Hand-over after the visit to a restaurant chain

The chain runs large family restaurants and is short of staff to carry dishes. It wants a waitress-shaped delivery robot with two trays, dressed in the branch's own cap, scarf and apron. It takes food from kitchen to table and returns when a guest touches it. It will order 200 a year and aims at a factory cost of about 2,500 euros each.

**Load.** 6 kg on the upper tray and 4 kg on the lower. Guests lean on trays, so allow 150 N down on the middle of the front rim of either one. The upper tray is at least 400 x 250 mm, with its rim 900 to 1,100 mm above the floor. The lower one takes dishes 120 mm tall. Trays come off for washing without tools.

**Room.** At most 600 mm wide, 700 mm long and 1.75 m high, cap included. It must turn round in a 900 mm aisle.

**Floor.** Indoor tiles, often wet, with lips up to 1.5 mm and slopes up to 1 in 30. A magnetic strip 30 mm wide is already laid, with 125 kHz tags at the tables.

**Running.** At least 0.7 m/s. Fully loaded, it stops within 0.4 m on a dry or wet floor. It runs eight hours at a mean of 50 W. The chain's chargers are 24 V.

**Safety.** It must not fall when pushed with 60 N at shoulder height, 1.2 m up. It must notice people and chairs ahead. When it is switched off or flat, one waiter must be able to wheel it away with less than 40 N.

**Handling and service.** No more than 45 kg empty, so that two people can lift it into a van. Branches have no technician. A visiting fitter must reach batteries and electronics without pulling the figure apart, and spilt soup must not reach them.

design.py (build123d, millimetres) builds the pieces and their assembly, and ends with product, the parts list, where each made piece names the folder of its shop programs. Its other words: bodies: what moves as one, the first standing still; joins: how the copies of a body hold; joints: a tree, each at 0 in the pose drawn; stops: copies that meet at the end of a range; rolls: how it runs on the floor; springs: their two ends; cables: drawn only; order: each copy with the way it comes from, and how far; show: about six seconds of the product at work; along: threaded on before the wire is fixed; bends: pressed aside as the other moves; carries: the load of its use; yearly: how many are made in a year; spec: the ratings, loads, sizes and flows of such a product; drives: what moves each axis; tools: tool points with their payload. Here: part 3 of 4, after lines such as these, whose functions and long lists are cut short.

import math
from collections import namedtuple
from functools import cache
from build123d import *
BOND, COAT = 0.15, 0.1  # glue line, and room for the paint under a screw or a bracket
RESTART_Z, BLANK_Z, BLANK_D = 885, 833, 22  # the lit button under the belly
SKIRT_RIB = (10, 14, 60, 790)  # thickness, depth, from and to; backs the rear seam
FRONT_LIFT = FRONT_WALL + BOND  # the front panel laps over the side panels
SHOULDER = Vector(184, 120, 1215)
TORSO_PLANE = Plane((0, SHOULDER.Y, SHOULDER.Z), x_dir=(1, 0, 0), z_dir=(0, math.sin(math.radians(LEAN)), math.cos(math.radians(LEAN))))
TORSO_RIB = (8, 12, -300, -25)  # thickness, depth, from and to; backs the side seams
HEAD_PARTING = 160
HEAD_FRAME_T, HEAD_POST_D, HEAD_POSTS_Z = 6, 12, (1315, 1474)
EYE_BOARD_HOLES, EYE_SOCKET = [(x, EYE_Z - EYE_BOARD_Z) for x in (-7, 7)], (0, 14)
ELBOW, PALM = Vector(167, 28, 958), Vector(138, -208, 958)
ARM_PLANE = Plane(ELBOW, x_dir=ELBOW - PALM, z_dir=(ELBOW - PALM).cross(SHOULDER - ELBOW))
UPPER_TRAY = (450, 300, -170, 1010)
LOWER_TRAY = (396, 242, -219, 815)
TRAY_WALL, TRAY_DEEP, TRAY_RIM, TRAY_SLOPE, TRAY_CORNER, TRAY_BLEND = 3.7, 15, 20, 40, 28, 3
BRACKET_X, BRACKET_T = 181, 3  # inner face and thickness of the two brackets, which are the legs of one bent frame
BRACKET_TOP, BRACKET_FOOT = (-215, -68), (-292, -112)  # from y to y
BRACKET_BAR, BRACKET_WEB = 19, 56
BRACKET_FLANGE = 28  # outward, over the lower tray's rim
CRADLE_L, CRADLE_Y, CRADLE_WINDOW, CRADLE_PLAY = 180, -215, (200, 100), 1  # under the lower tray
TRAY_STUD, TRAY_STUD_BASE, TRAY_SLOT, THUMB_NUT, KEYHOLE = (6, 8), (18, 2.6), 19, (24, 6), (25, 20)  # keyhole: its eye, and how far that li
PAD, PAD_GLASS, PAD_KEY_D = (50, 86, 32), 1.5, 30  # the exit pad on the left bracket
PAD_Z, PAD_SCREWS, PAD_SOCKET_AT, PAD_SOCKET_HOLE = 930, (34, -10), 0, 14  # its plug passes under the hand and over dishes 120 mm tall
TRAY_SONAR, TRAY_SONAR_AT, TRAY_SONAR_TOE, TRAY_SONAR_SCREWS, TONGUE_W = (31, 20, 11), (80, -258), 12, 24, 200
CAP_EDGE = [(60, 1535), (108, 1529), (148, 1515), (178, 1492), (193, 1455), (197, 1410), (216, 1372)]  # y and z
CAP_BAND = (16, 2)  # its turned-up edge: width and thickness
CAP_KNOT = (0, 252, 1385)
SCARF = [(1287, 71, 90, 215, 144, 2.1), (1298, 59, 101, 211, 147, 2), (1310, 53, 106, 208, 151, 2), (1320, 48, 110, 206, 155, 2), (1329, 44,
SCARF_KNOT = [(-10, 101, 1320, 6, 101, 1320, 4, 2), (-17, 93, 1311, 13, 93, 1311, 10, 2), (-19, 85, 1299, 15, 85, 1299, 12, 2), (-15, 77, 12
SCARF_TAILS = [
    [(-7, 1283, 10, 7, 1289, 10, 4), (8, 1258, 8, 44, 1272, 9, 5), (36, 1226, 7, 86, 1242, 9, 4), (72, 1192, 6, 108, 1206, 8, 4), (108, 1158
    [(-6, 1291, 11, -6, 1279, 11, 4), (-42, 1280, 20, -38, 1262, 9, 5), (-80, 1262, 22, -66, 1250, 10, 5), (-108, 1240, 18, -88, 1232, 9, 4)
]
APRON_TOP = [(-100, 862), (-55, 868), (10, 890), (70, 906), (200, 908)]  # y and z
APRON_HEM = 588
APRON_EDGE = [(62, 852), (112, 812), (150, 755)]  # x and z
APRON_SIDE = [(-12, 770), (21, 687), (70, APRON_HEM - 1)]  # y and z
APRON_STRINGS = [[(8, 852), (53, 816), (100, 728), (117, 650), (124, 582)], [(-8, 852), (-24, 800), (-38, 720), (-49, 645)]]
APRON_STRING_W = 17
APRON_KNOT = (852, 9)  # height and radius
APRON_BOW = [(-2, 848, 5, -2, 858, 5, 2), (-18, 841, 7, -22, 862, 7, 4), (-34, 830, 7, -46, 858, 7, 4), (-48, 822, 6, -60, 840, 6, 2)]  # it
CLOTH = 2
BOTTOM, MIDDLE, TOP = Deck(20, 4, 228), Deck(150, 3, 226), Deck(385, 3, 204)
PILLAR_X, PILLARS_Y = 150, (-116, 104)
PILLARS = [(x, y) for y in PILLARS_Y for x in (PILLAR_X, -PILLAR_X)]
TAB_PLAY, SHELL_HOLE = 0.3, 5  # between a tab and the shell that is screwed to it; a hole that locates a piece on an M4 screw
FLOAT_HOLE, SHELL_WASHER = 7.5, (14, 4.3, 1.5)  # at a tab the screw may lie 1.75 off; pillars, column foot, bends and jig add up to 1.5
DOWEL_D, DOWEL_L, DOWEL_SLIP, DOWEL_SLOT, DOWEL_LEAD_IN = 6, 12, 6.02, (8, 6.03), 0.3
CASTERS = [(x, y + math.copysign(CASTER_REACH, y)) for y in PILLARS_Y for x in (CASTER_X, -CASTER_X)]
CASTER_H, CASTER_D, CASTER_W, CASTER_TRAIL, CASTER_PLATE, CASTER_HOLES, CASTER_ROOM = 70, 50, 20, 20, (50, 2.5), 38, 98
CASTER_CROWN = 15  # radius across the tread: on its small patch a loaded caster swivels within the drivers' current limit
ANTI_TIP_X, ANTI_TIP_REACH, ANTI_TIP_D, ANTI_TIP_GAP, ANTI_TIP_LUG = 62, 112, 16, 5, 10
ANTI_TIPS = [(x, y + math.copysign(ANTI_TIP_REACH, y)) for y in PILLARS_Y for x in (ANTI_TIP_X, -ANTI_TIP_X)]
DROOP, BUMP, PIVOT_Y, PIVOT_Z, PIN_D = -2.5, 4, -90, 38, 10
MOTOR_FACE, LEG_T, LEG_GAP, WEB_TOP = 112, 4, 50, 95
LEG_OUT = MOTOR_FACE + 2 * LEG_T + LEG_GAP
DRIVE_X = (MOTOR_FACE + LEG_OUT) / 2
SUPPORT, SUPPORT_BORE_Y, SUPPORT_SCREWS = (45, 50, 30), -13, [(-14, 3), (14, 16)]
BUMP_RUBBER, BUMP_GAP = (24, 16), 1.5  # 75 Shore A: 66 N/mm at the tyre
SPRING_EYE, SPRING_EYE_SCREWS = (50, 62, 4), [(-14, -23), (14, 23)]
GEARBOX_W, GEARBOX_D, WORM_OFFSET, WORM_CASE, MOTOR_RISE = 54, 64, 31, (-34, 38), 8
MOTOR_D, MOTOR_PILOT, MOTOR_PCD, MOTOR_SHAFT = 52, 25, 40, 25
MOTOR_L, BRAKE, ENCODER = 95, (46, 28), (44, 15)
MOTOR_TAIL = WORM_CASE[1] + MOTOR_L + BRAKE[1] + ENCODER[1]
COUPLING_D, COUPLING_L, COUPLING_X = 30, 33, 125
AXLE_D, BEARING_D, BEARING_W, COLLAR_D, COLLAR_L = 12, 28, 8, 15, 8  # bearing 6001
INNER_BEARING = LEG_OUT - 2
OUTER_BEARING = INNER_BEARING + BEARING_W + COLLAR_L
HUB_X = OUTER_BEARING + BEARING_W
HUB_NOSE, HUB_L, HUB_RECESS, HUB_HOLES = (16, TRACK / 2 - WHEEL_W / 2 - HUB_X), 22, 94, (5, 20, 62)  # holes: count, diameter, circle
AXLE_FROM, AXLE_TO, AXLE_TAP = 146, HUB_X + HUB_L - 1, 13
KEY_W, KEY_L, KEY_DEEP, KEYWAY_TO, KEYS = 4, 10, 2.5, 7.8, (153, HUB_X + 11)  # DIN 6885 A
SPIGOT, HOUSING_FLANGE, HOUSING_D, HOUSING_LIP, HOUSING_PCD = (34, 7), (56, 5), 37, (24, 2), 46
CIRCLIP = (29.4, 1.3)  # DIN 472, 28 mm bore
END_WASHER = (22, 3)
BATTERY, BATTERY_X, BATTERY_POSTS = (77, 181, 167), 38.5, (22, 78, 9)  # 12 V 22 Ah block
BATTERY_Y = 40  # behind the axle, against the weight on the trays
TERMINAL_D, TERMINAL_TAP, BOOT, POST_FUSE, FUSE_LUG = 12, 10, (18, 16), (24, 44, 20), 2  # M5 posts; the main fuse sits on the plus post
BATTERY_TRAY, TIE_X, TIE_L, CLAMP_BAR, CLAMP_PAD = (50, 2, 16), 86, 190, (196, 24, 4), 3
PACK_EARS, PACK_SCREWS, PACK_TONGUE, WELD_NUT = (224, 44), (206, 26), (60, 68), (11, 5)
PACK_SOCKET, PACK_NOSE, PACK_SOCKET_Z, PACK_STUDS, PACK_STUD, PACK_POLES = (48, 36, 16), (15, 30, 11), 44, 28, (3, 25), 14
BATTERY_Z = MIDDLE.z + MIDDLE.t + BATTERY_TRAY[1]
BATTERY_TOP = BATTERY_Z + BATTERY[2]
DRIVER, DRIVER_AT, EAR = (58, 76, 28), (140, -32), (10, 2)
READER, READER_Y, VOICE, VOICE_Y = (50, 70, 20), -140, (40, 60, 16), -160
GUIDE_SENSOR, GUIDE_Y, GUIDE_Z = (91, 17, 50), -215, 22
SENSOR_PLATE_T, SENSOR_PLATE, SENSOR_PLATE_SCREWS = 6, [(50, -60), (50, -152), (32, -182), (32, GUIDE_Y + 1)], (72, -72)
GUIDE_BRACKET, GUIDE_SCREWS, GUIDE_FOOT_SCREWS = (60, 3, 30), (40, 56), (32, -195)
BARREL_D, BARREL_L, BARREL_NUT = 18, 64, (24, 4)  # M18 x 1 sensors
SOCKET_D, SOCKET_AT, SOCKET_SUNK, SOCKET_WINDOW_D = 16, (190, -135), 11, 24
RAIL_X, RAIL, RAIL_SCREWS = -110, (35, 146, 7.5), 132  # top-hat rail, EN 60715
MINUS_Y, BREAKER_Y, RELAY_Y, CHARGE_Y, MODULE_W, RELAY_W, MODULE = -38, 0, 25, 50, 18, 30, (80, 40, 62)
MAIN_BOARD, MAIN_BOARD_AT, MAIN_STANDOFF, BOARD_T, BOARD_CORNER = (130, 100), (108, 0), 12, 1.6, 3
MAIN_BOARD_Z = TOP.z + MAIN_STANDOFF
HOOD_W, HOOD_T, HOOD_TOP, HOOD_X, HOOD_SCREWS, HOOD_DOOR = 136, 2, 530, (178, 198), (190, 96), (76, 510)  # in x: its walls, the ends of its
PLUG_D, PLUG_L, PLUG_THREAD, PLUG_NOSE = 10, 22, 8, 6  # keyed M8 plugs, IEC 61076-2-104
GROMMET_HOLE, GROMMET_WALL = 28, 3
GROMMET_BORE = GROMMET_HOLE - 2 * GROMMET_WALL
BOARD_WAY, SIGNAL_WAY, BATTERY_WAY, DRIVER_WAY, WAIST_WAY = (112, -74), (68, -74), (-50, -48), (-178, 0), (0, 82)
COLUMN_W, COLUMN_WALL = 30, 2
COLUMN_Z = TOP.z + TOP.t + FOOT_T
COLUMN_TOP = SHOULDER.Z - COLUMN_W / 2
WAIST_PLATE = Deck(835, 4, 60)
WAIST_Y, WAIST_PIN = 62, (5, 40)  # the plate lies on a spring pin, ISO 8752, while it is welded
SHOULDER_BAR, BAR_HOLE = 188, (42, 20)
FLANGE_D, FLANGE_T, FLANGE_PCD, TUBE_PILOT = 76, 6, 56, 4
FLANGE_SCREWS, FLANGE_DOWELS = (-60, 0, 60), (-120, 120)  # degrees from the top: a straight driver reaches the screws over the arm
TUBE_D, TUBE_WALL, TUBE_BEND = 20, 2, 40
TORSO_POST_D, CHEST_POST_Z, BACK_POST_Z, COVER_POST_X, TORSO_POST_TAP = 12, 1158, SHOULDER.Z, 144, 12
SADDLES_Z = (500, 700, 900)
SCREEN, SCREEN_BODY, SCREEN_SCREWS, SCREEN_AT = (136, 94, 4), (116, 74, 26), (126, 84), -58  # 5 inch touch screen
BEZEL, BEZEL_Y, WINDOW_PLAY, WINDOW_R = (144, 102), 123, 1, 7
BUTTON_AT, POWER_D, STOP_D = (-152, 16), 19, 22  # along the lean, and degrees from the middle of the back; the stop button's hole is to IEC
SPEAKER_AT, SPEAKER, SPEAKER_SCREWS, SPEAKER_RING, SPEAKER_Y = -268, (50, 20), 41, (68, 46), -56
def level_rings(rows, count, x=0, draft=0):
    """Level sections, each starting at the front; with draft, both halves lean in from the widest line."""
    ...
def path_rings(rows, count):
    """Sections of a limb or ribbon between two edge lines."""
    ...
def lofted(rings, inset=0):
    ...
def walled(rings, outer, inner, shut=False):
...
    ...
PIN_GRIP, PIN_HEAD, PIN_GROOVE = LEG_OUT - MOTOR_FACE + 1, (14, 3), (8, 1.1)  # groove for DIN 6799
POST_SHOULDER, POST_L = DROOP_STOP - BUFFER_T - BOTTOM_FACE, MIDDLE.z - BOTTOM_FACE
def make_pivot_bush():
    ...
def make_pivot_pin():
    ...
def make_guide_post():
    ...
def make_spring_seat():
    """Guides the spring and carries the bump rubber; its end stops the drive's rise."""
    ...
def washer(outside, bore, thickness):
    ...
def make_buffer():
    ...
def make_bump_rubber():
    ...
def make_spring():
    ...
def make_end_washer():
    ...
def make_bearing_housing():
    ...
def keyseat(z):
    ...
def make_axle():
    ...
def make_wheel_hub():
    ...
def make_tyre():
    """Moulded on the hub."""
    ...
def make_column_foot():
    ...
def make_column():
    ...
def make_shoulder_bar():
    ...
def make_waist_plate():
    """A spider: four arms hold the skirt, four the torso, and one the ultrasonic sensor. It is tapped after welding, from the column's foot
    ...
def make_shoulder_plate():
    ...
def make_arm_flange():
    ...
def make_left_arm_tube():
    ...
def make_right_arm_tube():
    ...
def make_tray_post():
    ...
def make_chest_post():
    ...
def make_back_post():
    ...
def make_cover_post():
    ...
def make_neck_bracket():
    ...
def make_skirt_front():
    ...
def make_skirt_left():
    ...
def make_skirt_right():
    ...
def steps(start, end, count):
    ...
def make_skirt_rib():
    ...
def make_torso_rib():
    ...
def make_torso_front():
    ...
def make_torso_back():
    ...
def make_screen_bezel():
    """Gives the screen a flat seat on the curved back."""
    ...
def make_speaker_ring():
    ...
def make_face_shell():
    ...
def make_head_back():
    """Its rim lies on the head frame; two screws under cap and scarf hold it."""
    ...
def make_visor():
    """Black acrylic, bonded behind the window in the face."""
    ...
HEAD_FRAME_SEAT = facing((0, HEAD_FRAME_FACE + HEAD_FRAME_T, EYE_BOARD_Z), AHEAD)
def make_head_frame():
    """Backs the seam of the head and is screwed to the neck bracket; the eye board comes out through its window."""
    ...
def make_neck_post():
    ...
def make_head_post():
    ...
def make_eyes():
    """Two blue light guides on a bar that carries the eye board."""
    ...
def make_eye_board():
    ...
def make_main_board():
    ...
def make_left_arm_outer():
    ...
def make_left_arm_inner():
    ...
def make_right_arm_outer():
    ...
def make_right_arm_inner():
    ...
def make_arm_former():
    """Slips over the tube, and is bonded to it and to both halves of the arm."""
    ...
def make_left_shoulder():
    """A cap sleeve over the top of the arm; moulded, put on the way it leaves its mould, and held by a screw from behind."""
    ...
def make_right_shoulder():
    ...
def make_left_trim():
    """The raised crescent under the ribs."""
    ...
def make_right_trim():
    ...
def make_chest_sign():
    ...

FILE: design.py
# ================================================================ trays
def tray_form(width, depth, below):
    """All that lies under a tray's face (below = 0) or under its underside (below = TRAY_WALL); the rim's top is at z = 0."""
    slope = math.radians(TRAY_SLOPE)
    rim = TRAY_RIM - below * math.tan(math.pi / 4 - slope / 2)
    with BuildPart() as form:
        with Locations((0, 0, -below)):
            Box(2 * width, 2 * depth, 30, align=(Align.CENTER, Align.CENTER, Align.MAX))
        for drop, inward in ((0, rim), (TRAY_DEEP, rim + TRAY_DEEP * math.tan(slope))):
            with BuildSketch(Plane.XY.offset(-below - drop)):
                RectangleRounded(width - 2 * inward, depth - 2 * inward, TRAY_CORNER + TRAY_RIM - inward)
        loft(ruled=True, mode=Mode.SUBTRACT)
        fillet(form.faces().filter_by(Plane.XY).sort_by(Axis.Z)[-1].inner_wires()[0].edges(), TRAY_BLEND + TRAY_WALL - below)
        fillet(form.faces().filter_by(Plane.XY).sort_by(Axis.Z)[1].edges(), TRAY_BLEND + below)
    return form.part


def tray(size):
    with BuildPart() as dish:
        with BuildSketch(Plane.XY.offset(1)):
            RectangleRounded(*size[:2], TRAY_CORNER)
        extrude(amount=-TRAY_DEEP - TRAY_WALL - 2)
        add(tray_form(*size[:2], 0), mode=Mode.INTERSECT)
        add(tray_form(*size[:2], TRAY_WALL), mode=Mode.SUBTRACT)
    return dish.part


def make_upper_tray():
    return tray(UPPER_TRAY)


def make_lower_tray():
    return tray(LOWER_TRAY)


TRAY_CRADLE_HOLES = [Bore(p, CLEARANCE[4], BRACKET_T) for p in level(CRADLE_TOP, RIM_SCREWS)]


def bent_tray_cradle():
    """Hangs on spacers under the brackets' feet. The lower tray slides in like a drawer, until its studs reach the ends of two slots"""
    slope, rim = math.radians(TRAY_SLOPE), CRADLE_TOP - BRACKET_T / 2
    knee = LOWER_TRAY[0] / 2 - TRAY_RIM + (LOWER_TRAY[3] - rim) * math.tan(math.pi / 4 - slope / 2) + CRADLE_PLAY
    half = [(LOWER_TRAY[0], rim), (knee, rim), (knee - TRAY_DEEP * math.tan(slope), rim - TRAY_DEEP)]
    with BuildPart() as cradle:
        with BuildSketch(Plane.XZ):
            add(sheet_section([*half, *[(-x, z) for x, z in half[::-1]]], BRACKET_T, BRACKET_T + 1))
        extrude(amount=400, both=True)
        with BuildSketch(facing((0, CRADLE_Y, LOWER_TRAY[3]))) as plan:
            Rectangle(2 * (BRACKET_X + BRACKET_FLANGE), CRADLE_L)
            for x, y in LOWER_STUDS:
                SlotCenterPoint((x, -CRADLE_L / 2), (x, y - CRADLE_Y), TRAY_SLOT, mode=Mode.SUBTRACT)
            fillet(plan.vertices().filter_by(lambda v: abs(v.Y) > CRADLE_L / 2 - 1), 5)
            RectangleRounded(*CRADLE_WINDOW, 15, mode=Mode.SUBTRACT)
        extrude(amount=-2 * TRAY_DEEP, mode=Mode.INTERSECT)
        add(drills(TRAY_CRADLE_HOLES), mode=Mode.SUBTRACT)
    return cradle.part


def make_tray_cradle():
    return edges_broken(bent_tray_cradle(), BRACKET_T)


TRAY_FRAME_HOLES = [*(Bore(p, CLEARANCE[4], BRACKET_T) for p in level(BRACKET_SOLE + BRACKET_T, RIM_SCREWS)),
                    *(Bore(p, SHELL_HOLE, BRACKET_T, sink=COUNTERSINK[4]) for p in level(TRAY_UNDERSIDE, TRAY_POSTS)),
                    *(Bore(p, CLEARANCE[3], BRACKET_T, sink=COUNTERSINK[3]) for p in TRAY_SONAR_HOLES)]


def bent_tray_frame():
    """Two slanted brackets, each with a foot over the lower tray's rim."""
    top, foot, x, toe = TRAY_UNDERSIDE, BRACKET_SOLE, BRACKET_X + BRACKET_T / 2, BRACKET_X + BRACKET_FLANGE
    edges = [[(BRACKET_TOP[k], top), (BRACKET_TOP[k], WEB_ENDS[0].Z), *[(p.Y + side * BRACKET_WEB / 2, p.Z) for p in WEB_ENDS], (BRACKET_FOOT[k], WEB_ENDS[1].Z), (BRACKET_FOOT[k], foot)]
             for k, side in enumerate((-1, 1))]
    half = [(toe, foot + BRACKET_T / 2), (x, foot + BRACKET_T / 2), (x, top - BRACKET_T / 2)]
    with BuildPart() as frame:
        with BuildSketch(Plane.YZ) as side_view:
            Polygon(*edges[0], *edges[1][::-1], align=None)
            for edge in edges:
                for corner, radius in zip(edge[1:5], (8, 15, 15, 8)):
                    fillet(side_view.vertices().sort_by_distance((*corner, 0))[0], radius)
        extrude(amount=toe + 1, both=True)
        with BuildSketch(Plane.XZ):
            add(sheet_section([*half, *[(-x, z) for x, z in half[::-1]]], BRACKET_T, BRACKET_T + 1))
        extrude(amount=400, both=True, mode=Mode.INTERSECT)
        toes = frame.edges().filter_by(Axis.Z).group_by(Axis.X)
        fillet(toes[0] + toes[-1], 5)
        with BuildSketch(facing((0, BRACKET_TOP[0], top))):
            RectangleRounded(TONGUE_W, 2 * (BRACKET_TOP[0] - TRAY_SONAR_AT[1]) + TRAY_SONAR[1], 5)
        extrude(amount=-BRACKET_T)
        with BuildSketch(*level(top, UPPER_STUDS)):
            SlotCenterPoint((0, -KEYHOLE[1] / 2), (0, 0), TRAY_SLOT)
            with Locations((0, -KEYHOLE[1])):
                Circle(KEYHOLE[0] / 2)
        extrude(amount=-BRACKET_T, mode=Mode.SUBTRACT)
        add(drills([*TRAY_FRAME_HOLES, Bore(PAD_SOCKET, PAD_SOCKET_HOLE, BRACKET_T), *(Bore(p, CLEARANCE[3], BRACKET_T) for p in PAD_HOLES)]), mode=Mode.SUBTRACT)
    return frame.part


def make_tray_frame():
    return edges_broken(bent_tray_frame(), BRACKET_T)


# ================================================================ dress: the restaurant's uniform, bought
def over_screw(place):
    """Where cloth gives way to a screw's head."""
    return drills([Bore(place, 7, 3)])


def make_cap():
    def fullness(p):
        crown = min(max((p.Z - 1515 + (p.Y - HEAD_PARTING) / 4) / 25, 0), 1)
        return -CLOTH - 1 - max(p.Y - HEAD_PARTING, 0) / 14 - crown * (10 + abs(p.X) / 9 + 2 * math.cos((p.Y - HEAD_PARTING) / 11))

    width, thickness = CAP_BAND
    with BuildPart() as cap:
        add(lofted(HEAD_RINGS, lambda p: fullness(p) - thickness))
        with BuildSketch(Plane.YZ):
            with BuildLine():
                edge = Spline(*CAP_EDGE)
                Polyline(edge @ 1, (300, CAP_EDGE[-1][1]), (300, 1600), (CAP_EDGE[0][0], 1600), edge @ 0)
            make_face()
        extrude(amount=120, both=True, mode=Mode.INTERSECT)
        with BuildSketch(Plane.YZ, mode=Mode.PRIVATE) as crown:
            with BuildLine():
                seam = Spline(*[edge @ t + (edge % t).rotate(Axis.Z, 90) * width for t in steps(0, 1, 12)])
                Polyline(seam @ 1, (310, (seam @ 1).Y), (310, 1610), ((seam @ 0).X, 1610), seam @ 0)
            make_face()
        add(extrude(crown.sketch, amount=130, both=True, mode=Mode.PRIVATE) - lofted(HEAD_RINGS, fullness), mode=Mode.SUBTRACT)
        with Locations(CAP_KNOT):
            Sphere(15)
        add([head(-0.05), *over_screw(HEAD_SCREWS[1])], mode=Mode.SUBTRACT)
    return cap.part


def ribbon(body, rows):
    """A strip of cloth that lies on the front of a body."""
    def lying(x, z, lift):
        return tuple(spot(body, (x, SHOULDER.Y, z), AHEAD).offset(lift).origin)

    return lofted(path_rings([(*lying(*r[:3]), *lying(*r[3:6]), r[6], 2) for r in rows], 9))

def make_scarf():
    with BuildPart() as scarf:
        add(lofted(level_rings(SCARF, 9), lambda p: -5 - 1.5 * math.sin(p.Z / 3 + p.X / 14)))
        add([torso(-0.05), head(-0.05), *over_screw(HEAD_SCREWS[0])], mode=Mode.SUBTRACT)
        add(lofted(path_rings(SCARF_KNOT, 9)))
        for rows in SCARF_TAILS:
            add(ribbon(torso(), rows))
    return scarf.part


def make_apron():
    """Worn backwards: it covers back and hips, and is tied in front."""
    with BuildPart() as apron:
        add(walled(SKIRT_RINGS, -FRONT_LIFT - CLOTH, -FRONT_LIFT))
        with BuildSketch(Plane.YZ):
            with BuildLine():
                Polyline(*APRON_TOP, (300, APRON_TOP[-1][1]), (300, APRON_HEM), (0, APRON_HEM), (0, 540), (-300, 540), (-300, APRON_TOP[0][1]), close=True)
            make_face()
        extrude(amount=300, both=True, mode=Mode.INTERSECT)
        with BuildSketch(Plane.YZ.offset(APRON_EDGE[-1][0] - 12), Plane.YZ.offset(-238)):
            Polygon((-300, APRON_SIDE[0][1]), (-300, 500), (APRON_SIDE[-1][0], 500), *APRON_SIDE[::-1], align=None)
        extrude(amount=100, mode=Mode.SUBTRACT)
        with BuildSketch(Plane.XZ.offset(-10)):
            outline = [*APRON_EDGE, (APRON_EDGE[-1][0], 500)]
            Polygon(*outline[::-1], *[(-x, z) for x, z in outline], align=None)
            for string in APRON_STRINGS:
                with BuildLine():
                    edges = [Spline(*[(x + side * APRON_STRING_W / 2, z + 1) for x, z in string]) for side in (-1, 1)]
                    Line(edges[0] @ 0, edges[1] @ 0)
                    Line(edges[0] @ 1, edges[1] @ 1)
                make_face(mode=Mode.SUBTRACT)
        extrude(amount=400, dir=(0, -1, 0), mode=Mode.SUBTRACT)
        height, radius = APRON_KNOT
        with Locations(skirt_spot(height, 0, -FRONT_LIFT).offset(radius + CLOTH / 4)):
            Sphere(radius)
        add(ribbon(skirt(-FRONT_LIFT), APRON_BOW))
        add(BLANK.location * blanking_cap(), mode=Mode.SUBTRACT)
    return apron.part


# ================================================================ bought parts
HEADS = {  # diameter, height, key
    "ISO4762": {4: (7, 4, 3), 5: (8.5, 5, 4), 6: (10, 6, 5), 8: (13, 8, 6)},
    "ISO7380": {3: (5.7, 1.65, 2), 4: (7.6, 2.2, 2.5), 5: (9.5, 2.75, 3), 6: (10.5, 3.3, 4), 8: (14, 4.4, 5)},
    "ISO10642": {3: (6.72, 1.86, 2), 4: (8.96, 2.48, 2.5)},
    "TAPPING": {2.9: (5.5, 2.4, 2)},
}
SCREWS = {  # standard, diameter, length; a machine screw that has no lock nut has a nylon locking patch (DIN 267-28)
    "Motor screw": ("ISO4762", 5, 12), "Housing screw": ("ISO4762", 4, 10), "Wheel screw": ("ISO4762", 5, 12), "Support screw": ("ISO7380", 6, 16),
    "Post screw": ("ISO7380", 6, 16), "Caster screw": ("ISO7380", 5, 8), "Pillar screw": ("ISO7380", 8, 16),
    "Column screw": ("ISO4762", 8, 20), "Deck screw": ("ISO7380", 4, 8), "Guide sensor screw": ("ISO4762", 4, 25), "Board screw": ("ISO7380", 3, 6),
    "Shoulder screw": ("ISO4762", 6, 12), "Neck screw": ("ISO7380", 5, 12), "Torso screw": ("ISO7380", 4, 10), "Chest screw": ("ISO10642", 3, 12),
    "Back screw": ("ISO7380", 4, 12), "Cover screw": ("ISO7380", 4, 10), "Skirt screw": ("ISO7380", 4, 12), "Seam screw": ("ISO7380", 4, 16),
    "Tray frame screw": ("ISO10642", 4, 12), "Cradle screw": ("ISO7380", 4, 20), "Pad screw": ("ISO7380", 3, 10), "Anti-tip screw": ("ISO7380", 6, 16),
    "Spring eye screw": ("ISO7380", 4, 8), "Sensor plate screw": ("ISO7380", 4, 10), "Terminal screw": ("ISO4762", 5, 8), "Tray sensor screw": ("ISO10642", 3, 12),
    "Panel screw": ("TAPPING", 2.9, 13), "Eye screw": ("TAPPING", 2.9, 9.5),
}


def screw(name):
    standard, d, length = SCREWS[name]
    head_d, height, key = HEADS[standard][d]
    top = 0 if standard == "ISO10642" else height
    with BuildPart() as fastener:
        with BuildSketch(Plane.XZ):
            with BuildLine():
                if standard == "ISO10642":
                    Polyline((d / 2, -height), (head_d / 2, 0), (0, 0))
                elif standard == "ISO4762":
                    Polyline((d / 2, 0), (head_d / 2, 0), (head_d / 2, top), (0, top))
                else:
                    Polyline((d / 2, 0), (head_d / 2, 0), (head_d / 2, top / 5))
                    RadiusArc((head_d / 2, top / 5), (0.65 * key, top), -0.6 * head_d)
                    Line((0.65 * key, top), (0, top))
                point = [(0, -length), (d / 2, 0.8 * d - length)] if standard == "TAPPING" else [(0, -length), (d / 2, -length)]
                Polyline((0, top), *point, (d / 2, top - height))
            make_face()
        revolve(axis=Axis.Z)
        with BuildSketch(Plane.XY.offset(top)):
            RegularPolygon(key / 2, 6, major_radius=False)
        extrude(amount=-0.55 * height, mode=Mode.SUBTRACT)
    return fastener.part


def nut(d, across, height):
    with BuildPart() as hexagon:
        with BuildSketch():
            RegularPolygon(across / 2, 6, major_radius=False)
            Circle(d / 2, mode=Mode.SUBTRACT)
        extrude(amount=height)
    return hexagon.part


def rod(d, length):
    return turned([(0, 0), (d, 0), (d, -length), (0, -length)])


def dowel():
    return turned([(0, 0), (DOWEL_D - 1.2, 0), (DOWEL_D, 0.6), (DOWEL_D, DOWEL_L - 0.6), (DOWEL_D - 1.2, DOWEL_L), (0, DOWEL_L)])


def clinch_nut():
    return turned([(4, -0.9), (CLINCH_HOLE, -0.9), (CLINCH_HOLE, 0), (7.9, 0), (7.9, 2), (4, 2)])


def clip(outside, bore, thickness, gap):
    with BuildPart() as ring:
        add(washer(outside, bore, thickness))
        add(block((0, outside), (-gap / 2, gap / 2), FAR), mode=Mode.SUBTRACT)
    return ring.part


INNER_RING_D, MOTOR_TAP, MOTOR_NOSE = 17.1, 10, 2


def gearmotor_case():
    """The gearbox lies about the output axis, z; motor, brake and encoder follow the worm along y."""
    start, end = WORM_CASE
    brake, encoder = end + MOTOR_L, MOTOR_TAIL - ENCODER[1]
    with BuildPart() as case:
        with BuildSketch():
            Circle(GEARBOX_D / 2)
            with Locations((WORM_OFFSET, (start + end) / 2)):
                RectangleRounded(GEARBOX_W, end - start, 0.5)
        extrude(amount=GEARBOX_W / 2, both=True)
        Cylinder(MOTOR_PILOT / 2, GEARBOX_W + 2 * MOTOR_NOSE)
        with Locations(facing((WORM_OFFSET, 0, 0), BEHIND)):
            add(turned([(0, end), (MOTOR_D, end), (MOTOR_D, brake), (BRAKE[0], brake), (BRAKE[0], encoder), (ENCODER[0], encoder), (ENCODER[0], MOTOR_TAIL), (0, MOTOR_TAIL)]))
        Hole(AXLE_D / 2 + 0.05)
        with Locations(*[p for side in SIDES for p in level(side * GEARBOX_W / 2, ring_of(MOTOR_PCD, 4, 45), (0, 0, side))]):
            Hole(5 / 2, MOTOR_TAP)
    return case.part


def key():
    with BuildPart() as feather:
        with BuildSketch():
            SlotOverall(KEY_L, KEY_W)
        extrude(amount=KEY_W)
    return feather.part


def gearmotor_shaft():
    with BuildPart() as shaft:
        add(turned([(0, -GEARBOX_W), (AXLE_D, -GEARBOX_W), (AXLE_D, MOTOR_SHAFT), (0, MOTOR_SHAFT)]))
        with Locations(keyseat(MOTOR_SHAFT - 1 - KEY_L / 2)):
            add(key())
    return shaft.part


def coupling():
    """Two keyed hubs, each drawn shut by a screw. The disc between them, which takes up the bent bracket's errors, is not drawn"""
    with BuildPart() as sleeve:
        add(washer(COUPLING_D, AXLE_D, COUPLING_L))
        add(block((0, KEYWAY_TO), (-KEY_W / 2, KEY_W / 2), FAR), mode=Mode.SUBTRACT)
        add(block((-COUPLING_D, 0), (-0.5, 0.5), FAR), mode=Mode.SUBTRACT)
        with Locations(*[facing((-10, 0, z), BEHIND) for z in (6, COUPLING_L - 6)]):
            with Locations((0, 0, 4)):
                Cylinder(3.8, COUPLING_D, align=ON_FLOOR, mode=Mode.SUBTRACT)
                Cylinder(3.5, 4, align=ON_FLOOR)
            Cylinder(2, 10)
    return sleeve.part


RACE_D, RACE_H, KINGPIN_D, FORK_T, CASTER_AXLE_D = 36, 4, 8, 2, 6
RACE_Z = CASTER_H - CASTER_PLATE[1] - RACE_H


def caster_plate():
    with BuildPart() as plate:
        with BuildSketch(Plane.XY.offset(CASTER_H)):
            RectangleRounded(CASTER_PLATE[0], CASTER_PLATE[0], 5)
            with Locations(*grid(CASTER_HOLES, CASTER_HOLES)):
                Circle(CLEARANCE[5] / 2, mode=Mode.SUBTRACT)
        extrude(amount=-CASTER_PLATE[1])
        low = RACE_Z - RACE_H - 0.1
        add(turned([(0, CASTER_H - 1), (RACE_D, CASTER_H - 1), (RACE_D, RACE_Z), (KINGPIN_D, RACE_Z), (KINGPIN_D, low), (KINGPIN_D + 6, low), (KINGPIN_D + 6, low - 2), (0, low - 2)]))
    return plate.part


def caster_fork():
    with BuildPart() as fork:
        with BuildSketch(Plane.YZ.offset(CASTER_W / 2 + 0.5)) as leg:
            Polygon((-12, RACE_Z), (CASTER_TRAIL - 6, CASTER_D / 2 - 7), (CASTER_TRAIL + 8, CASTER_D / 2 - 7), (CASTER_TRAIL + 8, CASTER_D / 2 + 7), (12, RACE_Z), align=None)
            fillet(leg.vertices().group_by(Axis.Y)[0], 5)
        extrude(amount=FORK_T, dir=(1, 0, 0))
        mirror(about=Plane.YZ)
        with Locations((0, 0, RACE_Z - RACE_H)):
            add(washer(RACE_D, KINGPIN_D + 0.1, RACE_H))
        with Locations(on_axle(0, CASTER_TRAIL, CASTER_D / 2)[0]):
            Cylinder(CASTER_AXLE_D / 2, CASTER_W + 2 * FORK_T + 4)
    return fork.part


def caster_wheel():
    axle, half = on_axle(0, CASTER_TRAIL, CASTER_D / 2)[0], CASTER_W / 2
    shoulder = CASTER_CROWN - math.sqrt(CASTER_CROWN ** 2 - half ** 2)
    with BuildPart() as wheel:
        with BuildSketch(Plane.XZ.offset(-CASTER_TRAIL)):
            with BuildLine():
                tread = ThreePointArc((-half, shoulder), (0, 0), (half, shoulder))
                Polyline(tread @ 1, (half, CASTER_D / 2), (-half, CASTER_D / 2), tread @ 0)
            make_face()
        revolve(axis=Axis(axle.origin, axle.z_dir))
        with Locations(axle):
            Cylinder(CASTER_AXLE_D / 2 + 0.05, CASTER_W, mode=Mode.SUBTRACT)
    return wheel.part


def battery():
    with BuildPart() as case:
        with BuildSketch():
            RectangleRounded(*BATTERY[:2], 4)
        extrude(amount=BATTERY[2])
        with Locations(*[(side * BATTERY_POSTS[0], BATTERY_POSTS[1], BATTERY[2]) for side in SIDES]):
            Cylinder(TERMINAL_D / 2, BATTERY_POSTS[2], align=ON_FLOOR)
            with Locations((0, 0, BATTERY_POSTS[2])):
                Hole(5 / 2, TERMINAL_TAP)
    return case.part


def boot():
    """Covers a post and its screw. The ring lug under the screw is not drawn"""
    d, height = BOOT
    return turned([(TERMINAL_D - 0.3, 0), (d, 0), (d, height - 2), (d - 4, height), (3.2, height), (3.2, height - 1.5), (TERMINAL_D - 0.3, height - 1.5)])


def post_fuse():
    """An insulated holder that shrouds the post and its screw; the lead leaves its top, at the far end."""
    width, length, height = POST_FUSE
    with BuildPart() as holder:
        with BuildSketch():
            with Locations((0, (length - width) / 2)):
                RectangleRounded(width, length, 4)
        extrude(amount=height)
        Cylinder(TERMINAL_D / 2 + 0.25, BATTERY_POSTS[2], align=ON_FLOOR, mode=Mode.SUBTRACT)
        with Locations((0, 0, height)):
            CounterBoreHole(CLEARANCE[5] / 2, 5, height - BATTERY_POSTS[2] - FUSE_LUG)
    return holder.part


def fuse_cap():
    return turned([(0, -3), (10.2, -3), (10.2, 0), (14, 0), (14, 1.5), (0, 1.5)])


def pack_nose():
    """Where plug and socket overlap; the plug leaves along x."""
    length, width, height = PACK_NOSE
    return block((PACK_SOCKET[0] / 2 - length, PACK_SOCKET[0] / 2), (-width / 2, width / 2), ((PACK_SOCKET[2] - height) / 2, (PACK_SOCKET[2] + height) / 2))


def pack_socket():
    with BuildPart() as socket:
        Box(*PACK_SOCKET, align=ON_FLOOR)
        fillet(socket.edges().filter_by(Axis.X), 2)
        add(pack_nose(), mode=Mode.SUBTRACT)
        with Locations(*grid(0, PACK_STUDS)):
            Hole(CLEARANCE[3] / 2)
    return socket.part


PACK_PLUG_END = 1.5 * PACK_SOCKET[0] - PACK_NOSE[0]


def pack_plug():
    length, width, height = PACK_SOCKET
    with BuildPart() as body:
        add(block((length / 2, PACK_PLUG_END), (-width / 2, width / 2), (1, height - 1)))
        fillet(body.edges().filter_by(Axis.X), 2)
        add(pack_nose())
    return body.part


def tray_stud():
    (d, length), (base, t) = TRAY_STUD, TRAY_STUD_BASE
    return turned([(0, 0), (base, 0), (base, t), (d, t), (d, t + length), (0, t + length)])


def thumb_nut():
    return washer(THUMB_NUT[0], TRAY_STUD[0], THUMB_NUT[1])


def spring_pin():
    d, length = WAIST_PIN
    with BuildPart() as pin:
        add(turned([(d - 2, -length / 2), (d - 1, -length / 2), (d, 1 - length / 2), (d, length / 2 - 1), (d - 1, length / 2), (d - 2, length / 2)]))
        add(block((-d, 0), (-0.3, 0.3), FAR), mode=Mode.SUBTRACT)
    return pin.part


def eared_box(size):
    """A cased module with a screw ear at each end of its length, along x."""
    width, length, height = size
    with BuildPart() as case:
        with BuildSketch():
            RectangleRounded(length, width, 3)
        extrude(amount=height)
        with BuildSketch():
            RectangleRounded(length + 2 * EAR[0], 20, 3)
            with Locations(*grid(length + EAR[0], 0)):
                Circle(CLEARANCE[4] / 2, mode=Mode.SUBTRACT)
        extrude(amount=EAR[1])
    return case.part


def guide_sensor():
    with BuildPart() as bar:
        Box(*GUIDE_SENSOR, align=(Align.CENTER, Align.MAX, Align.MIN))
        with Locations(*[facing((p.origin.X, 0, p.origin.Z - GUIDE_Z), AHEAD) for p in GUIDE_HOLES]):
            Hole(CLEARANCE[4] / 2)
    return bar.part


def barrel_sensor():
    return turned([(0, -0.5), (BARREL_D - 3, -0.5), (BARREL_D - 3, 0), (BARREL_D, 0), (BARREL_D, -BARREL_L), (0, -BARREL_L)])


def plug_socket(mouth):
    return drills(tapped([mouth], PLUG_THREAD, PLUG_NOSE + 1))


def tray_sensor():
    """Hangs under z = 0, with its transducer ahead and its socket behind."""
    width, depth, height = TRAY_SONAR
    with BuildPart() as case:
        with BuildSketch():
            RectangleRounded(width, depth, 2)
            with Locations(*grid(TRAY_SONAR_SCREWS, 0)):
                Circle(3 / 2, mode=Mode.SUBTRACT)
        extrude(amount=-height)
        with BuildSketch(facing((0, -depth / 2, -height / 2), AHEAD)):
            Circle(4)
        extrude(amount=-0.5, mode=Mode.SUBTRACT)
        add(plug_socket(facing((0, depth / 2, -height / 2), BEHIND)), mode=Mode.SUBTRACT)
    return case.part


def plug():
    return turned([(0, -PLUG_NOSE), (PLUG_THREAD, -PLUG_NOSE), (PLUG_THREAD, 0), (PLUG_D, 0), (PLUG_D, PLUG_L - 8), (PLUG_D - 3, PLUG_L), (0, PLUG_L)])


def arm_socket():
    with BuildPart() as socket:
        add(rod(PLUG_D, PLUG_L))
        add(plug_socket(Plane.XY), mode=Mode.SUBTRACT)
    return socket.part


RAIL_T, RAIL_HAT = 1, 27


def rail():
    width, length, height = RAIL
    half = [(width / 2, height - RAIL_T / 2), ((RAIL_HAT - RAIL_T) / 2, height - RAIL_T / 2), ((RAIL_HAT - RAIL_T) / 2, RAIL_T / 2)]
    with BuildPart() as hat:
        with BuildSketch(Plane.XZ):
            add(sheet_section([*half, *[(-x, z) for x, z in half[::-1]]], RAIL_T, 0.8))
        extrude(amount=length / 2, both=True)
        with Locations(*grid(0, RAIL_SCREWS)):
            Hole(CLEARANCE[4] / 2)
    return hat.part


def rail_module(width):
    """DIN 43880 case; its origin lies on the rail's face, and its terminals on its shoulders."""
    length, shoulder, height = MODULE
    edge, barb, latch = RAIL[0] / 2, 0.6, 1.2
    half = [(edge - 1, 0), (edge - 1, 12), (edge, 12), (edge, -RAIL_T), (edge - barb, -RAIL_T), (edge + latch / 2, -4), (edge + latch, -4), (edge + latch, 12), (edge + 3, 12), (edge + 3, -4),
            (length / 2, -4), (length / 2, shoulder), (22.5, shoulder), (22.5, height)]
    with BuildPart() as case:
        with BuildSketch(Plane.XZ):
            Polygon(*half, *[(-x, z) for x, z in half[::-1]], align=None)
        extrude(amount=width / 2, both=True)
    return case.part


def grommet(hole, t):
    bore, flange = hole - 2 * GROMMET_WALL, hole + 2 * GROMMET_WALL
    return turned([(bore, -2.5), (hole - 1, -2.5), (hole + 2, 0), (hole, 0), (hole, t), (flange, t), (flange, t + 2), (bore, t + 2)])


def tube_bush():
    """Pushed into the end of the left arm's tube, round the arm's socket; its collar lines the shoulder plate."""
    bore, grip = TUBE_D - 2 * TUBE_WALL, PLUG_D - 0.4
    return turned([(grip, 4), (grip, -8), (bore - 1, -8), (bore + 0.5, -6), (bore + 0.5, 0), (TUBE_D, 0), (TUBE_D, 4)])


def saddle():
    """A self-adhesive ring that leads the loom up the column; its origin lies in the ring."""
    reach = SHOULDER.Y - COLUMN_W / 2 - WAIST_WAY[1]
    with BuildPart() as guide:
        add(washer(GROMMET_BORE + 4, GROMMET_BORE, 6))
        add(block((-3, 3), (GROMMET_BORE / 2 + 1, reach), (0, 6)))
        add(block((-10, 10), (reach - 2, reach), (-7, 13)))
    return guide.part


def screen():
    with BuildPart() as panel:
        with BuildSketch():
            RectangleRounded(*SCREEN[:2], 6)
            with Locations(*grid(*SCREEN_SCREWS)):
                Circle(3.2 / 2, mode=Mode.SUBTRACT)
        extrude(amount=SCREEN[2])
        with BuildSketch():
            RectangleRounded(*SCREEN_BODY[:2], WINDOW_R - WINDOW_PLAY)
        extrude(amount=-SCREEN_BODY[2])
        with Locations((0, 0, SCREEN[2])):
            Box(108, 65, 1, mode=Mode.SUBTRACT)  # the glass
    return panel.part


SPEAKER_FRAME = 2


def speaker():
    d, deep = SPEAKER
    with BuildPart() as unit:
        with BuildSketch():
            RectangleRounded(d, d, 4)
            Circle(d / 2 - 3, mode=Mode.SUBTRACT)
            with Locations(*grid(SPEAKER_SCREWS, SPEAKER_SCREWS)):
                Circle(3.2 / 2, mode=Mode.SUBTRACT)
        extrude(amount=SPEAKER_FRAME)
        add(turned([(0, 6), (14, 6), (d - 6, 0), (d - 4, 0), (d - 4, SPEAKER_FRAME), (26, 10), (30, 10), (30, deep), (0, deep)]))
    return unit.part


PANEL_THREAD, PANEL_TAIL, PANEL_NUT_H = 14, 26, 4


def panel_unit(d, outside):
    """A threaded body behind the panel, with its terminals at its tail; outside is the half section before the panel."""
    return turned([*outside, (d, 0), (d, -PANEL_THREAD), (d - 3, -PANEL_THREAD), (d - 3, -PANEL_TAIL), (0, -PANEL_TAIL)])


def panel_nut(d):
    return washer(d + 2 * PANEL_NUT_RIM, d, PANEL_NUT_H)


def charge_socket():
    return panel_unit(SOCKET_D, [(0, -4), (12, -4), (12, 7), (15, 7), (15, 2), (19, 2), (19, 0)])


def power_button():
    return panel_unit(POWER_D, [(0, 2.5), (14, 2.5), (14, 2), (20, 2), (22, 0.5), (22, 0)])


def blanking_cap():
    return turned([(0, 1.2), (BLANK_D - 4, 1.2), (BLANK_D + 4, 0.6), (BLANK_D + 4, 0), (BLANK_D, 0), (BLANK_D, -PANEL_THREAD), (0, -PANEL_THREAD)])


def stop_button():
    return panel_unit(STOP_D, [(0, 24), (24, 24), (34, 22), (38, 18), (38, 14), (20, 12), (20, 6), (29, 6), (29, 0)])


PAD_TAP = 9


def exit_pad():
    with BuildPart() as pad:
        with BuildSketch():
            RectangleRounded(*PAD[:2], 6)
        extrude(amount=PAD[2])
        fillet(pad.edges().group_by(Axis.Z)[-1], 1.5)
        add(drills(tapped([turned_round(local(PAD_SEAT, p)) for p in PAD_HOLES], 3, PAD_TAP)), mode=Mode.SUBTRACT)
        add(plug_socket(facing((0, PAD_SOCKET_AT, 0), DOWN)), mode=Mode.SUBTRACT)
    return pad.part


def pad_glass():
    with BuildPart() as glass:
        with BuildSketch(Plane.XY.offset(PAD[2])):
            RectangleRounded(PAD[0] - 4, PAD[1] - 4, 4)
            Circle(PAD_KEY_D / 2, mode=Mode.SUBTRACT)
        extrude(amount=PAD_GLASS)
    return glass.part


def pad_key():
    return turned([(0, PAD[2]), (PAD_KEY_D, PAD[2]), (PAD_KEY_D, PAD[2] + PAD_GLASS), (0, PAD[2] + PAD_GLASS)])


# ================================================================ where the copies stand; of a pair, the left comes first
def round_axle(x, pcd, start):
    return [p for side, plane in zip(SIDES, on_axle(x)) for p in spread(plane, ring_of(pcd, 4, side * start))]


def shifted(planes, by):
    return [p.offset(by) for p in planes]


def heads(fixings):
    return [outside for outside, _ in fixings]


BEARINGS = [p for pair in zip(on_axle(INNER_BEARING), on_axle(OUTER_BEARING)) for p in pair]
RAIL_FACE = TOP_FACE + RAIL[2]
SHOULDERS = on_axle(SHOULDER_BAR / 2, SHOULDER.Y, SHOULDER.Z)
TORSO_RIBS = [Plane(TORSO_PLANE.location * Plane((0, side * TORSO_RIB[0] / 2, 0), x_dir=(side, 0, 0), z_dir=(0, -side, 0)).location) for side in SIDES]
SHELL_SCREWS = {"Torso screw": heads(TORSO_FIXINGS), "Skirt screw": heads(HEM_FIXINGS + REAR_FIXINGS + WAIST_FIXINGS), "Seam screw": heads(SEAM_FIXINGS)}
CLINCHED = {"Sensor bracket": SENSOR_BRACKET_HOLES, "Middle plate": MIDDLE_PLATE_HOLES, "Top plate": TOP_PLATE_NUTS}
PLACES = {
    "Short pillar": level(BOTTOM_FACE, PILLARS),
    "Lower pillar": level(BEAM_FACE, PILLARS),
    "Upper pillar": level(MIDDLE_FACE, PILLARS),
    "Pillar screw": level(BOTTOM.z, PILLARS, DOWN),
    "Column screw": level(COLUMN_Z, PILLARS),
    "Caster beam": [Plane((0, y, CASTER_H), x_dir=(side, 0, 0), z_dir=UP) for y, side in zip(PILLARS_Y, SIDES)],
    **dict.fromkeys(("Caster plate", "Caster fork", "Caster wheel"), level(0, CASTERS)),
    "Caster screw": level(CASTER_H - CASTER_PLATE[1], [p for caster in CASTERS for p in grid(CASTER_HOLES, CASTER_HOLES, *caster)], DOWN),
    "Anti-tip foot": level(ANTI_TIP_GAP, ANTI_TIPS),
    "Anti-tip screw": level(BEAM_FACE, ANTI_TIPS),
    "Pivot support": level(BOTTOM_FACE, SUPPORTS),
    "Support screw": level(BOTTOM.z, SUPPORT_HOLES, DOWN),
    "Support dowel": level(BOTTOM.z, SUPPORT_PINS),
    "Pivot bush": [p for pair in zip(*(on_axle(DRIVE_X + out * SUPPORT[0] / 2, PIVOT_Y, PIVOT_Z, out) for out in (1, -1))) for p in pair],
    "Pivot pin": on_axle(LEG_OUT, PIVOT_Y, PIVOT_Z),
    "Pivot clip": [Plane(p.origin, x_dir=BEHIND, z_dir=p.z_dir) for p in on_axle(LEG_OUT - PIN_GRIP - 0.05, PIVOT_Y, PIVOT_Z, -1)],
    "Spring eye": [facing((*GUIDE_POSTS[0], WEB_TOP)), Plane((*GUIDE_POSTS[1], WEB_TOP + SPRING_EYE[2]), x_dir=(-1, 0, 0), z_dir=DOWN)],
    "Spring eye screw": level(WEB_TOP + SPRING_EYE[2], SPRING_EYE_HOLES),
    "Bump rubber": level(WEB_TOP + BUMP_GAP, GUIDE_POSTS),
    "Guide post": level(BOTTOM_FACE, GUIDE_POSTS),
    "Post screw": level(BOTTOM.z, GUIDE_POSTS, DOWN) + level(MIDDLE_FACE, GUIDE_POSTS),
    "Buffer": level(BOTTOM_FACE + POST_SHOULDER, GUIDE_POSTS),
    "Spring": level(WEB_TOP, GUIDE_POSTS),
    "Spring seat": level(MIDDLE.z, GUIDE_POSTS),
    "Gearmotor": GEARMOTORS,
    "Gearmotor shaft": on_axle(MOTOR_FACE),
    "Motor screw": round_axle(MOTOR_FACE + LEG_T, MOTOR_PCD, 45 - MOTOR_RISE),
    "Coupling": on_axle(COUPLING_X),
    "Axle": on_axle(AXLE_FROM),
    "Key": [Plane(side.location * keyseat(x).location) for side in on_axle(0) for x in KEYS],
    **dict.fromkeys(("Bearing inner ring", "Bearing outer ring"), BEARINGS),
    "Circlip": on_axle(INNER_BEARING, out=-1),
    "Bearing housing": on_axle(LEG_OUT),
    "Housing screw": round_axle(LEG_OUT + HOUSING_FLANGE[1], HOUSING_PCD, 0),
    **dict.fromkeys(("Wheel hub", "Tyre"), on_axle(HUB_X)),
    "End washer": on_axle(HUB_X + HUB_L),
    "Wheel screw": on_axle(HUB_X + HUB_L + END_WASHER[1]),
    "Battery": level(BATTERY_Z, [(side * BATTERY_X, BATTERY_Y) for side in SIDES]),
    "Terminal screw": level(TERMINAL_TOP + FUSE_LUG, TERMINALS[:1]) + level(TERMINAL_TOP, TERMINALS[1:]),
    "Terminal boot": level(BATTERY_TOP, TERMINALS[1:]),
    "Tie rod": level(MIDDLE_FACE + 1 + TIE_L, TIE_RODS),
    "Weld nut": level(BATTERY_Z, TIE_RODS),
    "Tray nut": level(BATTERY_Z + WELD_NUT[1], TIE_RODS),
    "Pack stud": shifted(PACK_STUD_SEATS, -BATTERY_TRAY[1]),
    "Pack socket nut": shifted(PACK_STUD_SEATS, PACK_SOCKET[2]),
    "Bar nut": level(BATTERY_TOP + CLAMP_PAD + CLAMP_BAR[2], TIE_RODS),
    "Motor driver": [Plane((x, y, MIDDLE_FACE), x_dir=BEHIND, z_dir=UP) for x, y in DRIVERS],
    "Deck screw": [*level(SENSOR_FACE + GUIDE_BRACKET[1], GUIDE_FOOT_HOLES), *level(SENSOR_FACE + EAR[1], READER_HOLES), *level(MIDDLE_FACE + EAR[1], DRIVER_HOLES),
                   *level(TOP_FACE + EAR[1], VOICE_HOLES), *level(TOP_FACE + RAIL_T, RAIL_HOLES), *level(TOP_FACE + HOOD_T, HOOD_HOLES), *level(BATTERY_Z, PACK_HOLES)],
    "Clinch nut": [turned_round(hole.mouth.offset(-hole.depth)) for holes in CLINCHED.values() for hole in holes],
    "Guide sensor screw": shifted(GUIDE_HOLES, GUIDE_SENSOR[1]),
    "Sensor plate screw": level(SENSOR_FACE, SENSOR_PLATE_HOLES),
    "Insert": [hole.mouth for hole in SENSOR_PLATE_INSERTS],
    "Ultrasonic sensor": list(SENSORS.values()),
    "Tray sensor": TRAY_SONARS,
    "Tray sensor screw": TRAY_SONAR_HOLES,
    "Tray plug": TRAY_PLUGS,
    "Sensor nut": SENSOR_NUTS,
    "Grommet": [*level(MIDDLE.z, MIDDLE_WAYS), *level(TOP.z, TOP_WAYS)],
    "Saddle": [facing((*WAIST_WAY, z)) for z in SADDLES_Z],
    "Standoff": level(TOP.z, BOARD_HOLES),

    "Board screw": level(MAIN_BOARD_Z + BOARD_T, BOARD_HOLES),
    "Eye screw": [turned_round(p) for p in spread(EYE_BOARD_SEAT, EYE_BOARD_HOLES)],
    "Neck screw": shifted(NECK_HOLES, HEAD_FRAME_T),
    "Shoulder plate": SHOULDERS,
    "Arm flange": shifted(SHOULDERS, FLANGE_T),
    "Shoulder screw": [p for side in shifted(SHOULDERS, 2 * FLANGE_T) for p in spread(side, on_flange(FLANGE_SCREWS))],
    "Shoulder dowel": [p for side in SHOULDERS for p in spread(side, on_flange(FLANGE_DOWELS))],
    "Tray post": level(ELBOW.Z + TUBE_D / 2, TRAY_POSTS),
    "Cover post": [COVER_POST, other_side(COVER_POST)],
    "Cover screw": [COVER_SCREW, other_side(COVER_SCREW)],
    "Arm former": [FORMER_PLANE, other_side(FORMER_PLANE)],
    "Torso rib": TORSO_RIBS,
    "Panel screw": spread(SCREEN_SEAT.offset(SCREEN[2]), grid(*SCREEN_SCREWS)) + spread(SPEAKER_SEAT.offset(SPEAKER_FRAME), grid(SPEAKER_SCREWS, SPEAKER_SCREWS)) + HEAD_SCREWS,
    **{name: shifted(places, SHELL_WASHER[2]) for name, places in SHELL_SCREWS.items()},
    "Shell washer": [p for places in SHELL_SCREWS.values() for p in places],
    "Stop button": [STOP_BUTTON, FRONT_STOP],
    "Stop button nut": [STOP_NUT, FRONT_STOP_NUT],
    "Tray frame screw": level(TRAY_UNDERSIDE, TRAY_POSTS),
    "Cradle screw": level(BRACKET_SOLE + BRACKET_T, RIM_SCREWS),
    "Cradle spacer": level(CRADLE_TOP, RIM_SCREWS),
    "Cradle nut": level(CRADLE_TOP - BRACKET_T, RIM_SCREWS, DOWN),
    "Tray stud": level(TRAY_UNDERSIDE - BOND, UPPER_STUDS, DOWN) + level(LOWER_UNDERSIDE - BOND, LOWER_STUDS, DOWN),
    "Thumb nut": level(TRAY_UNDERSIDE - BRACKET_T, UPPER_STUDS, DOWN) + level(CRADLE_TOP - TRAY_DEEP - BRACKET_T, LOWER_STUDS, DOWN),
    "Pad screw": [turned_round(p.offset(-BRACKET_T)) for p in PAD_HOLES],
}


def placed(name, piece=None):
    piece = piece or screw(name)
    return [place.location * piece for place in PLACES[name]]


if __name__ == "__main__":
    assembly = Compound(children=[
        Location() * make_bottom_plate(),  # Bottom plate-1
        Location() * make_middle_plate(),  # Middle plate-1
        Location() * make_top_plate(),  # Top plate-1
        *placed("Clinch nut", clinch_nut()),  # Clinch nut
        *placed("Short pillar", make_short_pillar()),  # Short pillar
        *placed("Lower pillar", make_lower_pillar()),  # Lower pillar
        *placed("Upper pillar", make_upper_pillar()),  # Upper pillar
        *placed("Pillar screw"),  # Pillar screw
        *placed("Caster beam", make_caster_beam()),  # Caster beam
        *placed("Caster plate", caster_plate()),  # Caster plate
        *placed("Caster fork", caster_fork()),  # Caster fork
        *placed("Caster wheel", caster_wheel()),  # Caster wheel
        *placed("Caster screw"),  # Caster screw
        *placed("Anti-tip foot", make_anti_tip_foot()),  # Anti-tip foot
        *placed("Anti-tip screw"),  # Anti-tip screw
        *placed("Pivot support", make_pivot_support()),  # Pivot support
        *placed("Support screw"),  # Support screw
        *placed("Support dowel", dowel()),  # Support dowel
        *placed("Pivot bush", make_pivot_bush()),  # Pivot bush
        *placed("Pivot pin", make_pivot_pin()),  # Pivot pin
        *placed("Pivot clip", clip(16, PIN_GROOVE[0], 1, 6.5)),  # Pivot clip
        *placed("Guide post", make_guide_post()),  # Guide post
        *placed("Post screw"),  # Post screw
        *placed("Buffer", make_buffer()),  # Buffer
        *placed("Spring", make_spring()),  # Spring
        *placed("Spring seat", make_spring_seat()),  # Spring seat
        Location() * make_left_motor_bracket(),  # Left motor bracket-1
        Location() * make_right_motor_bracket(),  # Right motor bracket-1
        *placed("Bump rubber", make_bump_rubber()),  # Bump rubber
        *placed("Spring eye", make_spring_eye()),  # Spring eye
        *placed("Spring eye screw"),  # Spring eye screw
        *placed("Gearmotor", gearmotor_case()),  # Gearmotor
        *placed("Gearmotor shaft", gearmotor_shaft()),  # Gearmotor shaft
        *placed("Motor screw"),  # Motor screw
        *placed("Coupling", coupling()),  # Coupling
        *placed("Axle", make_axle()),  # Axle
        *placed("Key", key()),  # Key
        *placed("Bearing inner ring", washer(INNER_RING_D, AXLE_D, BEARING_W)),  # Bearing inner ring
        *placed("Bearing outer ring", washer(BEARING_D, INNER_RING_D + 0.1, BEARING_W)),  # Bearing outer ring
        *placed("Circlip", clip(CIRCLIP[0], BEARING_D - 4, 1.2, 7)),  # Circlip
        *placed("Bearing housing", make_bearing_housing()),  # Bearing housing
        *placed("Housing screw"),  # Housing screw
        *placed("Wheel hub", make_wheel_hub()),  # Wheel hub
        *placed("Tyre", make_tyre()),  # Tyre
        *placed("End washer", make_end_washer()),  # End washer
        *placed("Wheel screw"),  # Wheel screw
        PACK_ORIGIN.location * make_battery_tray(),  # Battery tray-1
        *placed("Battery", battery()),  # Battery
        Location((*TERMINALS[0], BATTERY_TOP), 180) * post_fuse(),  # Fuse-1
        Location((*TERMINALS[0], BATTERY_TOP + POST_FUSE[2])) * fuse_cap(),  # Fuse cap-1
        *placed("Terminal screw"),  # Terminal screw
        *placed("Terminal boot", boot()),  # Terminal boot
        Location((0, BATTERY_Y, BATTERY_TOP)) * make_battery_pad(),  # Battery pad-1
        Location((0, BATTERY_Y, BATTERY_TOP + CLAMP_PAD)) * make_battery_bar(),  # Battery bar-1
        *placed("Tie rod", rod(6, TIE_L)),  # Tie rod
        *placed("Weld nut", nut(6, *WELD_NUT)),  # Weld nut
        *placed("Tray nut", nut(6, 10, 5.2)),  # Tray nut
        *placed("Bar nut", nut(6, 10, 7)),  # Bar nut
        *placed("Pack stud", turned([(0, 0), (PACK_STUD[0], 0), PACK_STUD, (0, PACK_STUD[1])])),  # Pack stud
        PACK_SEAT.location * pack_socket(),  # Pack socket-1
        *placed("Pack socket nut", nut(3, 5.5, 4)),  # Pack socket nut
        PACK_SEAT.location * pack_plug(),  # Pack plug-1
        *placed("Motor driver", eared_box(DRIVER)),  # Motor driver
        Location() * make_sensor_plate(),  # Sensor plate-1
        *placed("Insert", turned([(4, 0), (INSERT_D, 0), (INSERT_D, -SENSOR_PLATE_T), (4, -SENSOR_PLATE_T)])),  # Insert
        *placed("Sensor plate screw"),  # Sensor plate screw
        Location((0, READER_Y, SENSOR_FACE)) * eared_box(READER),  # Card reader-1
        Location((0, VOICE_Y, TOP_FACE)) * eared_box(VOICE),  # Voice module-1
        *placed("Deck screw"),  # Deck screw
        Location() * make_sensor_bracket(),  # Sensor bracket-1
        Location((0, GUIDE_Y, GUIDE_Z)) * guide_sensor(),  # Guide sensor-1
        *placed("Guide sensor screw"),  # Guide sensor screw
        *placed("Ultrasonic sensor", barrel_sensor()),  # Ultrasonic sensor
        *placed("Sensor nut", nut(BARREL_D, *BARREL_NUT)),  # Sensor nut
        Location((RAIL_X, 0, TOP_FACE)) * rail(),  # Rail-1
        Location((RAIL_X, MINUS_Y, RAIL_FACE)) * rail_module(MODULE_W),  # Minus block-1
        Location((RAIL_X, BREAKER_Y, RAIL_FACE)) * rail_module(MODULE_W),  # Breaker-1
        Location((RAIL_X, RELAY_Y, RAIL_FACE)) * rail_module(RELAY_W),  # Relay-1
        Location((RAIL_X, CHARGE_Y, RAIL_FACE)) * rail_module(MODULE_W),  # Charge fuse-1
        Location((*MAIN_BOARD_AT, MAIN_BOARD_Z)) * make_main_board(),  # Main board-1
        *placed("Standoff", washer(STANDOFF_D, 3, MAIN_STANDOFF)),  # Standoff
        *placed("Board screw"),  # Board screw
        Location() * make_drip_cover(),  # Drip cover-1
        *placed("Grommet", grommet(GROMMET_HOLE, MIDDLE.t)),  # Grommet
        facing((BAR_HOLE[0], SHOULDER.Y, COLUMN_TOP + COLUMN_WALL), DOWN).location * grommet(BAR_HOLE[1], COLUMN_WALL),  # Small grommet-1
        Location((*WAIST_WAY, WAIST_PLATE.z)) * grommet(GROMMET_HOLE, WAIST_PLATE.t),  # Waist grommet-1
        facing(TUBE_START, (-1, 0, 0)).location * tube_bush(),  # Tube bush-1
        ARM_SOCKET.location * arm_socket(),  # Arm socket-1
        ARM_SOCKET.location * plug(),  # Arm plug-1
        *placed("Saddle", saddle()),  # Saddle
        Location((0, 0, TOP_FACE)) * make_column_foot(),  # Column foot-1
        *placed("Column screw"),  # Column screw
        Location((0, SHOULDER.Y, COLUMN_Z)) * make_column(),  # Column-1
        on_axle(0, SHOULDER.Y, WAIST_PLATE.z - WAIST_PIN[0] / 2)[0].location * spring_pin(),  # Waist pin-1
        Location() * make_waist_plate(),  # Waist plate-1
        on_axle(-SHOULDER_BAR / 2, SHOULDER.Y, SHOULDER.Z)[0].location * make_shoulder_bar(),  # Shoulder bar-1
        *placed("Shoulder plate", make_shoulder_plate()),  # Shoulder plate
        facing((0, SHOULDER.Y - COLUMN_W / 2, CHEST_POST_Z), AHEAD).location * make_chest_post(),  # Chest post-1
        facing((0, SHOULDER.Y + COLUMN_W / 2, BACK_POST_Z), BEHIND).location * make_back_post(),  # Back post-1
        Location() * make_neck_bracket(),  # Neck bracket-1
        *placed("Arm flange", make_arm_flange()),  # Arm flange
        *placed("Shoulder screw"),  # Shoulder screw
        *placed("Shoulder dowel", dowel()),  # Shoulder dowel
        Location() * make_left_arm_tube(),  # Left arm tube-1
        Location() * make_right_arm_tube(),  # Right arm tube-1
        *placed("Tray post", make_tray_post()),  # Tray post
        *placed("Cover post", make_cover_post()),  # Cover post
        *placed("Arm former", make_arm_former()),  # Arm former
        ARM_PLANE.location * make_left_arm_outer(),  # Left arm outer-1
        ARM_PLANE.location * make_left_arm_inner(),  # Left arm inner-1
        other_side(ARM_PLANE).location * make_right_arm_outer(),  # Right arm outer-1
        other_side(ARM_PLANE).location * make_right_arm_inner(),  # Right arm inner-1
        HEAD_FRAME_SEAT.location * make_head_frame(),  # Head frame-1
        *placed("Neck screw"),  # Neck screw
        HEAD_POSTS[0].location * make_neck_post(),  # Neck post-1
        HEAD_POSTS[1].location * make_head_post(),  # Head post-1
        *placed("Eye screw"),  # Eye screw
        EYE_BOARD_SEAT.location * make_eye_board(),  # Eye board-1
        EYE_FACE.location * make_eyes(),  # Eyes-1
        Location() * make_face_shell(),  # Face shell-1
        Location() * make_visor(),  # Visor-1
        Location() * make_head_back(),  # Head back-1
        TORSO_PLANE.location * make_torso_front(),  # Torso front-1
        TORSO_PLANE.location * make_torso_back(),  # Torso back-1
        *placed("Torso rib", make_torso_rib()),  # Torso rib
        *placed("Torso screw"),  # Torso screw
        CHEST_SCREW.location * screw("Chest screw"),  # Chest screw-1
        BACK_SCREW.location * screw("Back screw"),  # Back screw-1
        SPEAKER_SEAT.location * make_speaker_ring(),  # Speaker ring-1
        SPEAKER_SEAT.location * speaker(),  # Speaker-1
        SCREEN_SEAT.location * make_screen_bezel(),  # Screen bezel-1
        SCREEN_SEAT.location * screen(),  # Screen-1
        *placed("Panel screw"),  # Panel screw
        POWER_BUTTON.location * power_button(),  # Power button-1
        POWER_NUT.location * panel_nut(POWER_D),  # Power button nut-1
        RELEASE_BUTTON.location * power_button(),  # Release button-1
        RELEASE_NUT.location * panel_nut(POWER_D),  # Release button nut-1
        *placed("Stop button", stop_button()),  # Stop button
        *placed("Stop button nut", panel_nut(STOP_D)),  # Stop button nut
        Location() * make_left_shoulder(),  # Left shoulder-1
        Location() * make_right_shoulder(),  # Right shoulder-1
        *placed("Cover screw"),  # Cover screw
        TRIM_PLANE.location * make_left_trim(),  # Left trim-1
        other_side(TRIM_PLANE).location * make_right_trim(),  # Right trim-1
        Location() * make_chest_sign(),  # Chest sign-1
        Location() * make_skirt_front(),  # Skirt front-1
        Location() * make_skirt_left(),  # Skirt left-1
        Location() * make_skirt_right(),  # Skirt right-1
        Plane.YZ.offset(-SKIRT_RIB[0] / 2).location * make_skirt_rib(),  # Skirt rib-1
        *placed("Skirt screw"),  # Skirt screw
        *placed("Seam screw"),  # Seam screw
        *placed("Shell washer", washer(*SHELL_WASHER)),  # Shell washer
        SOCKET.location * charge_socket(),  # Charge socket-1
        SOCKET_NUT.location * panel_nut(SOCKET_D),  # Charge socket nut-1
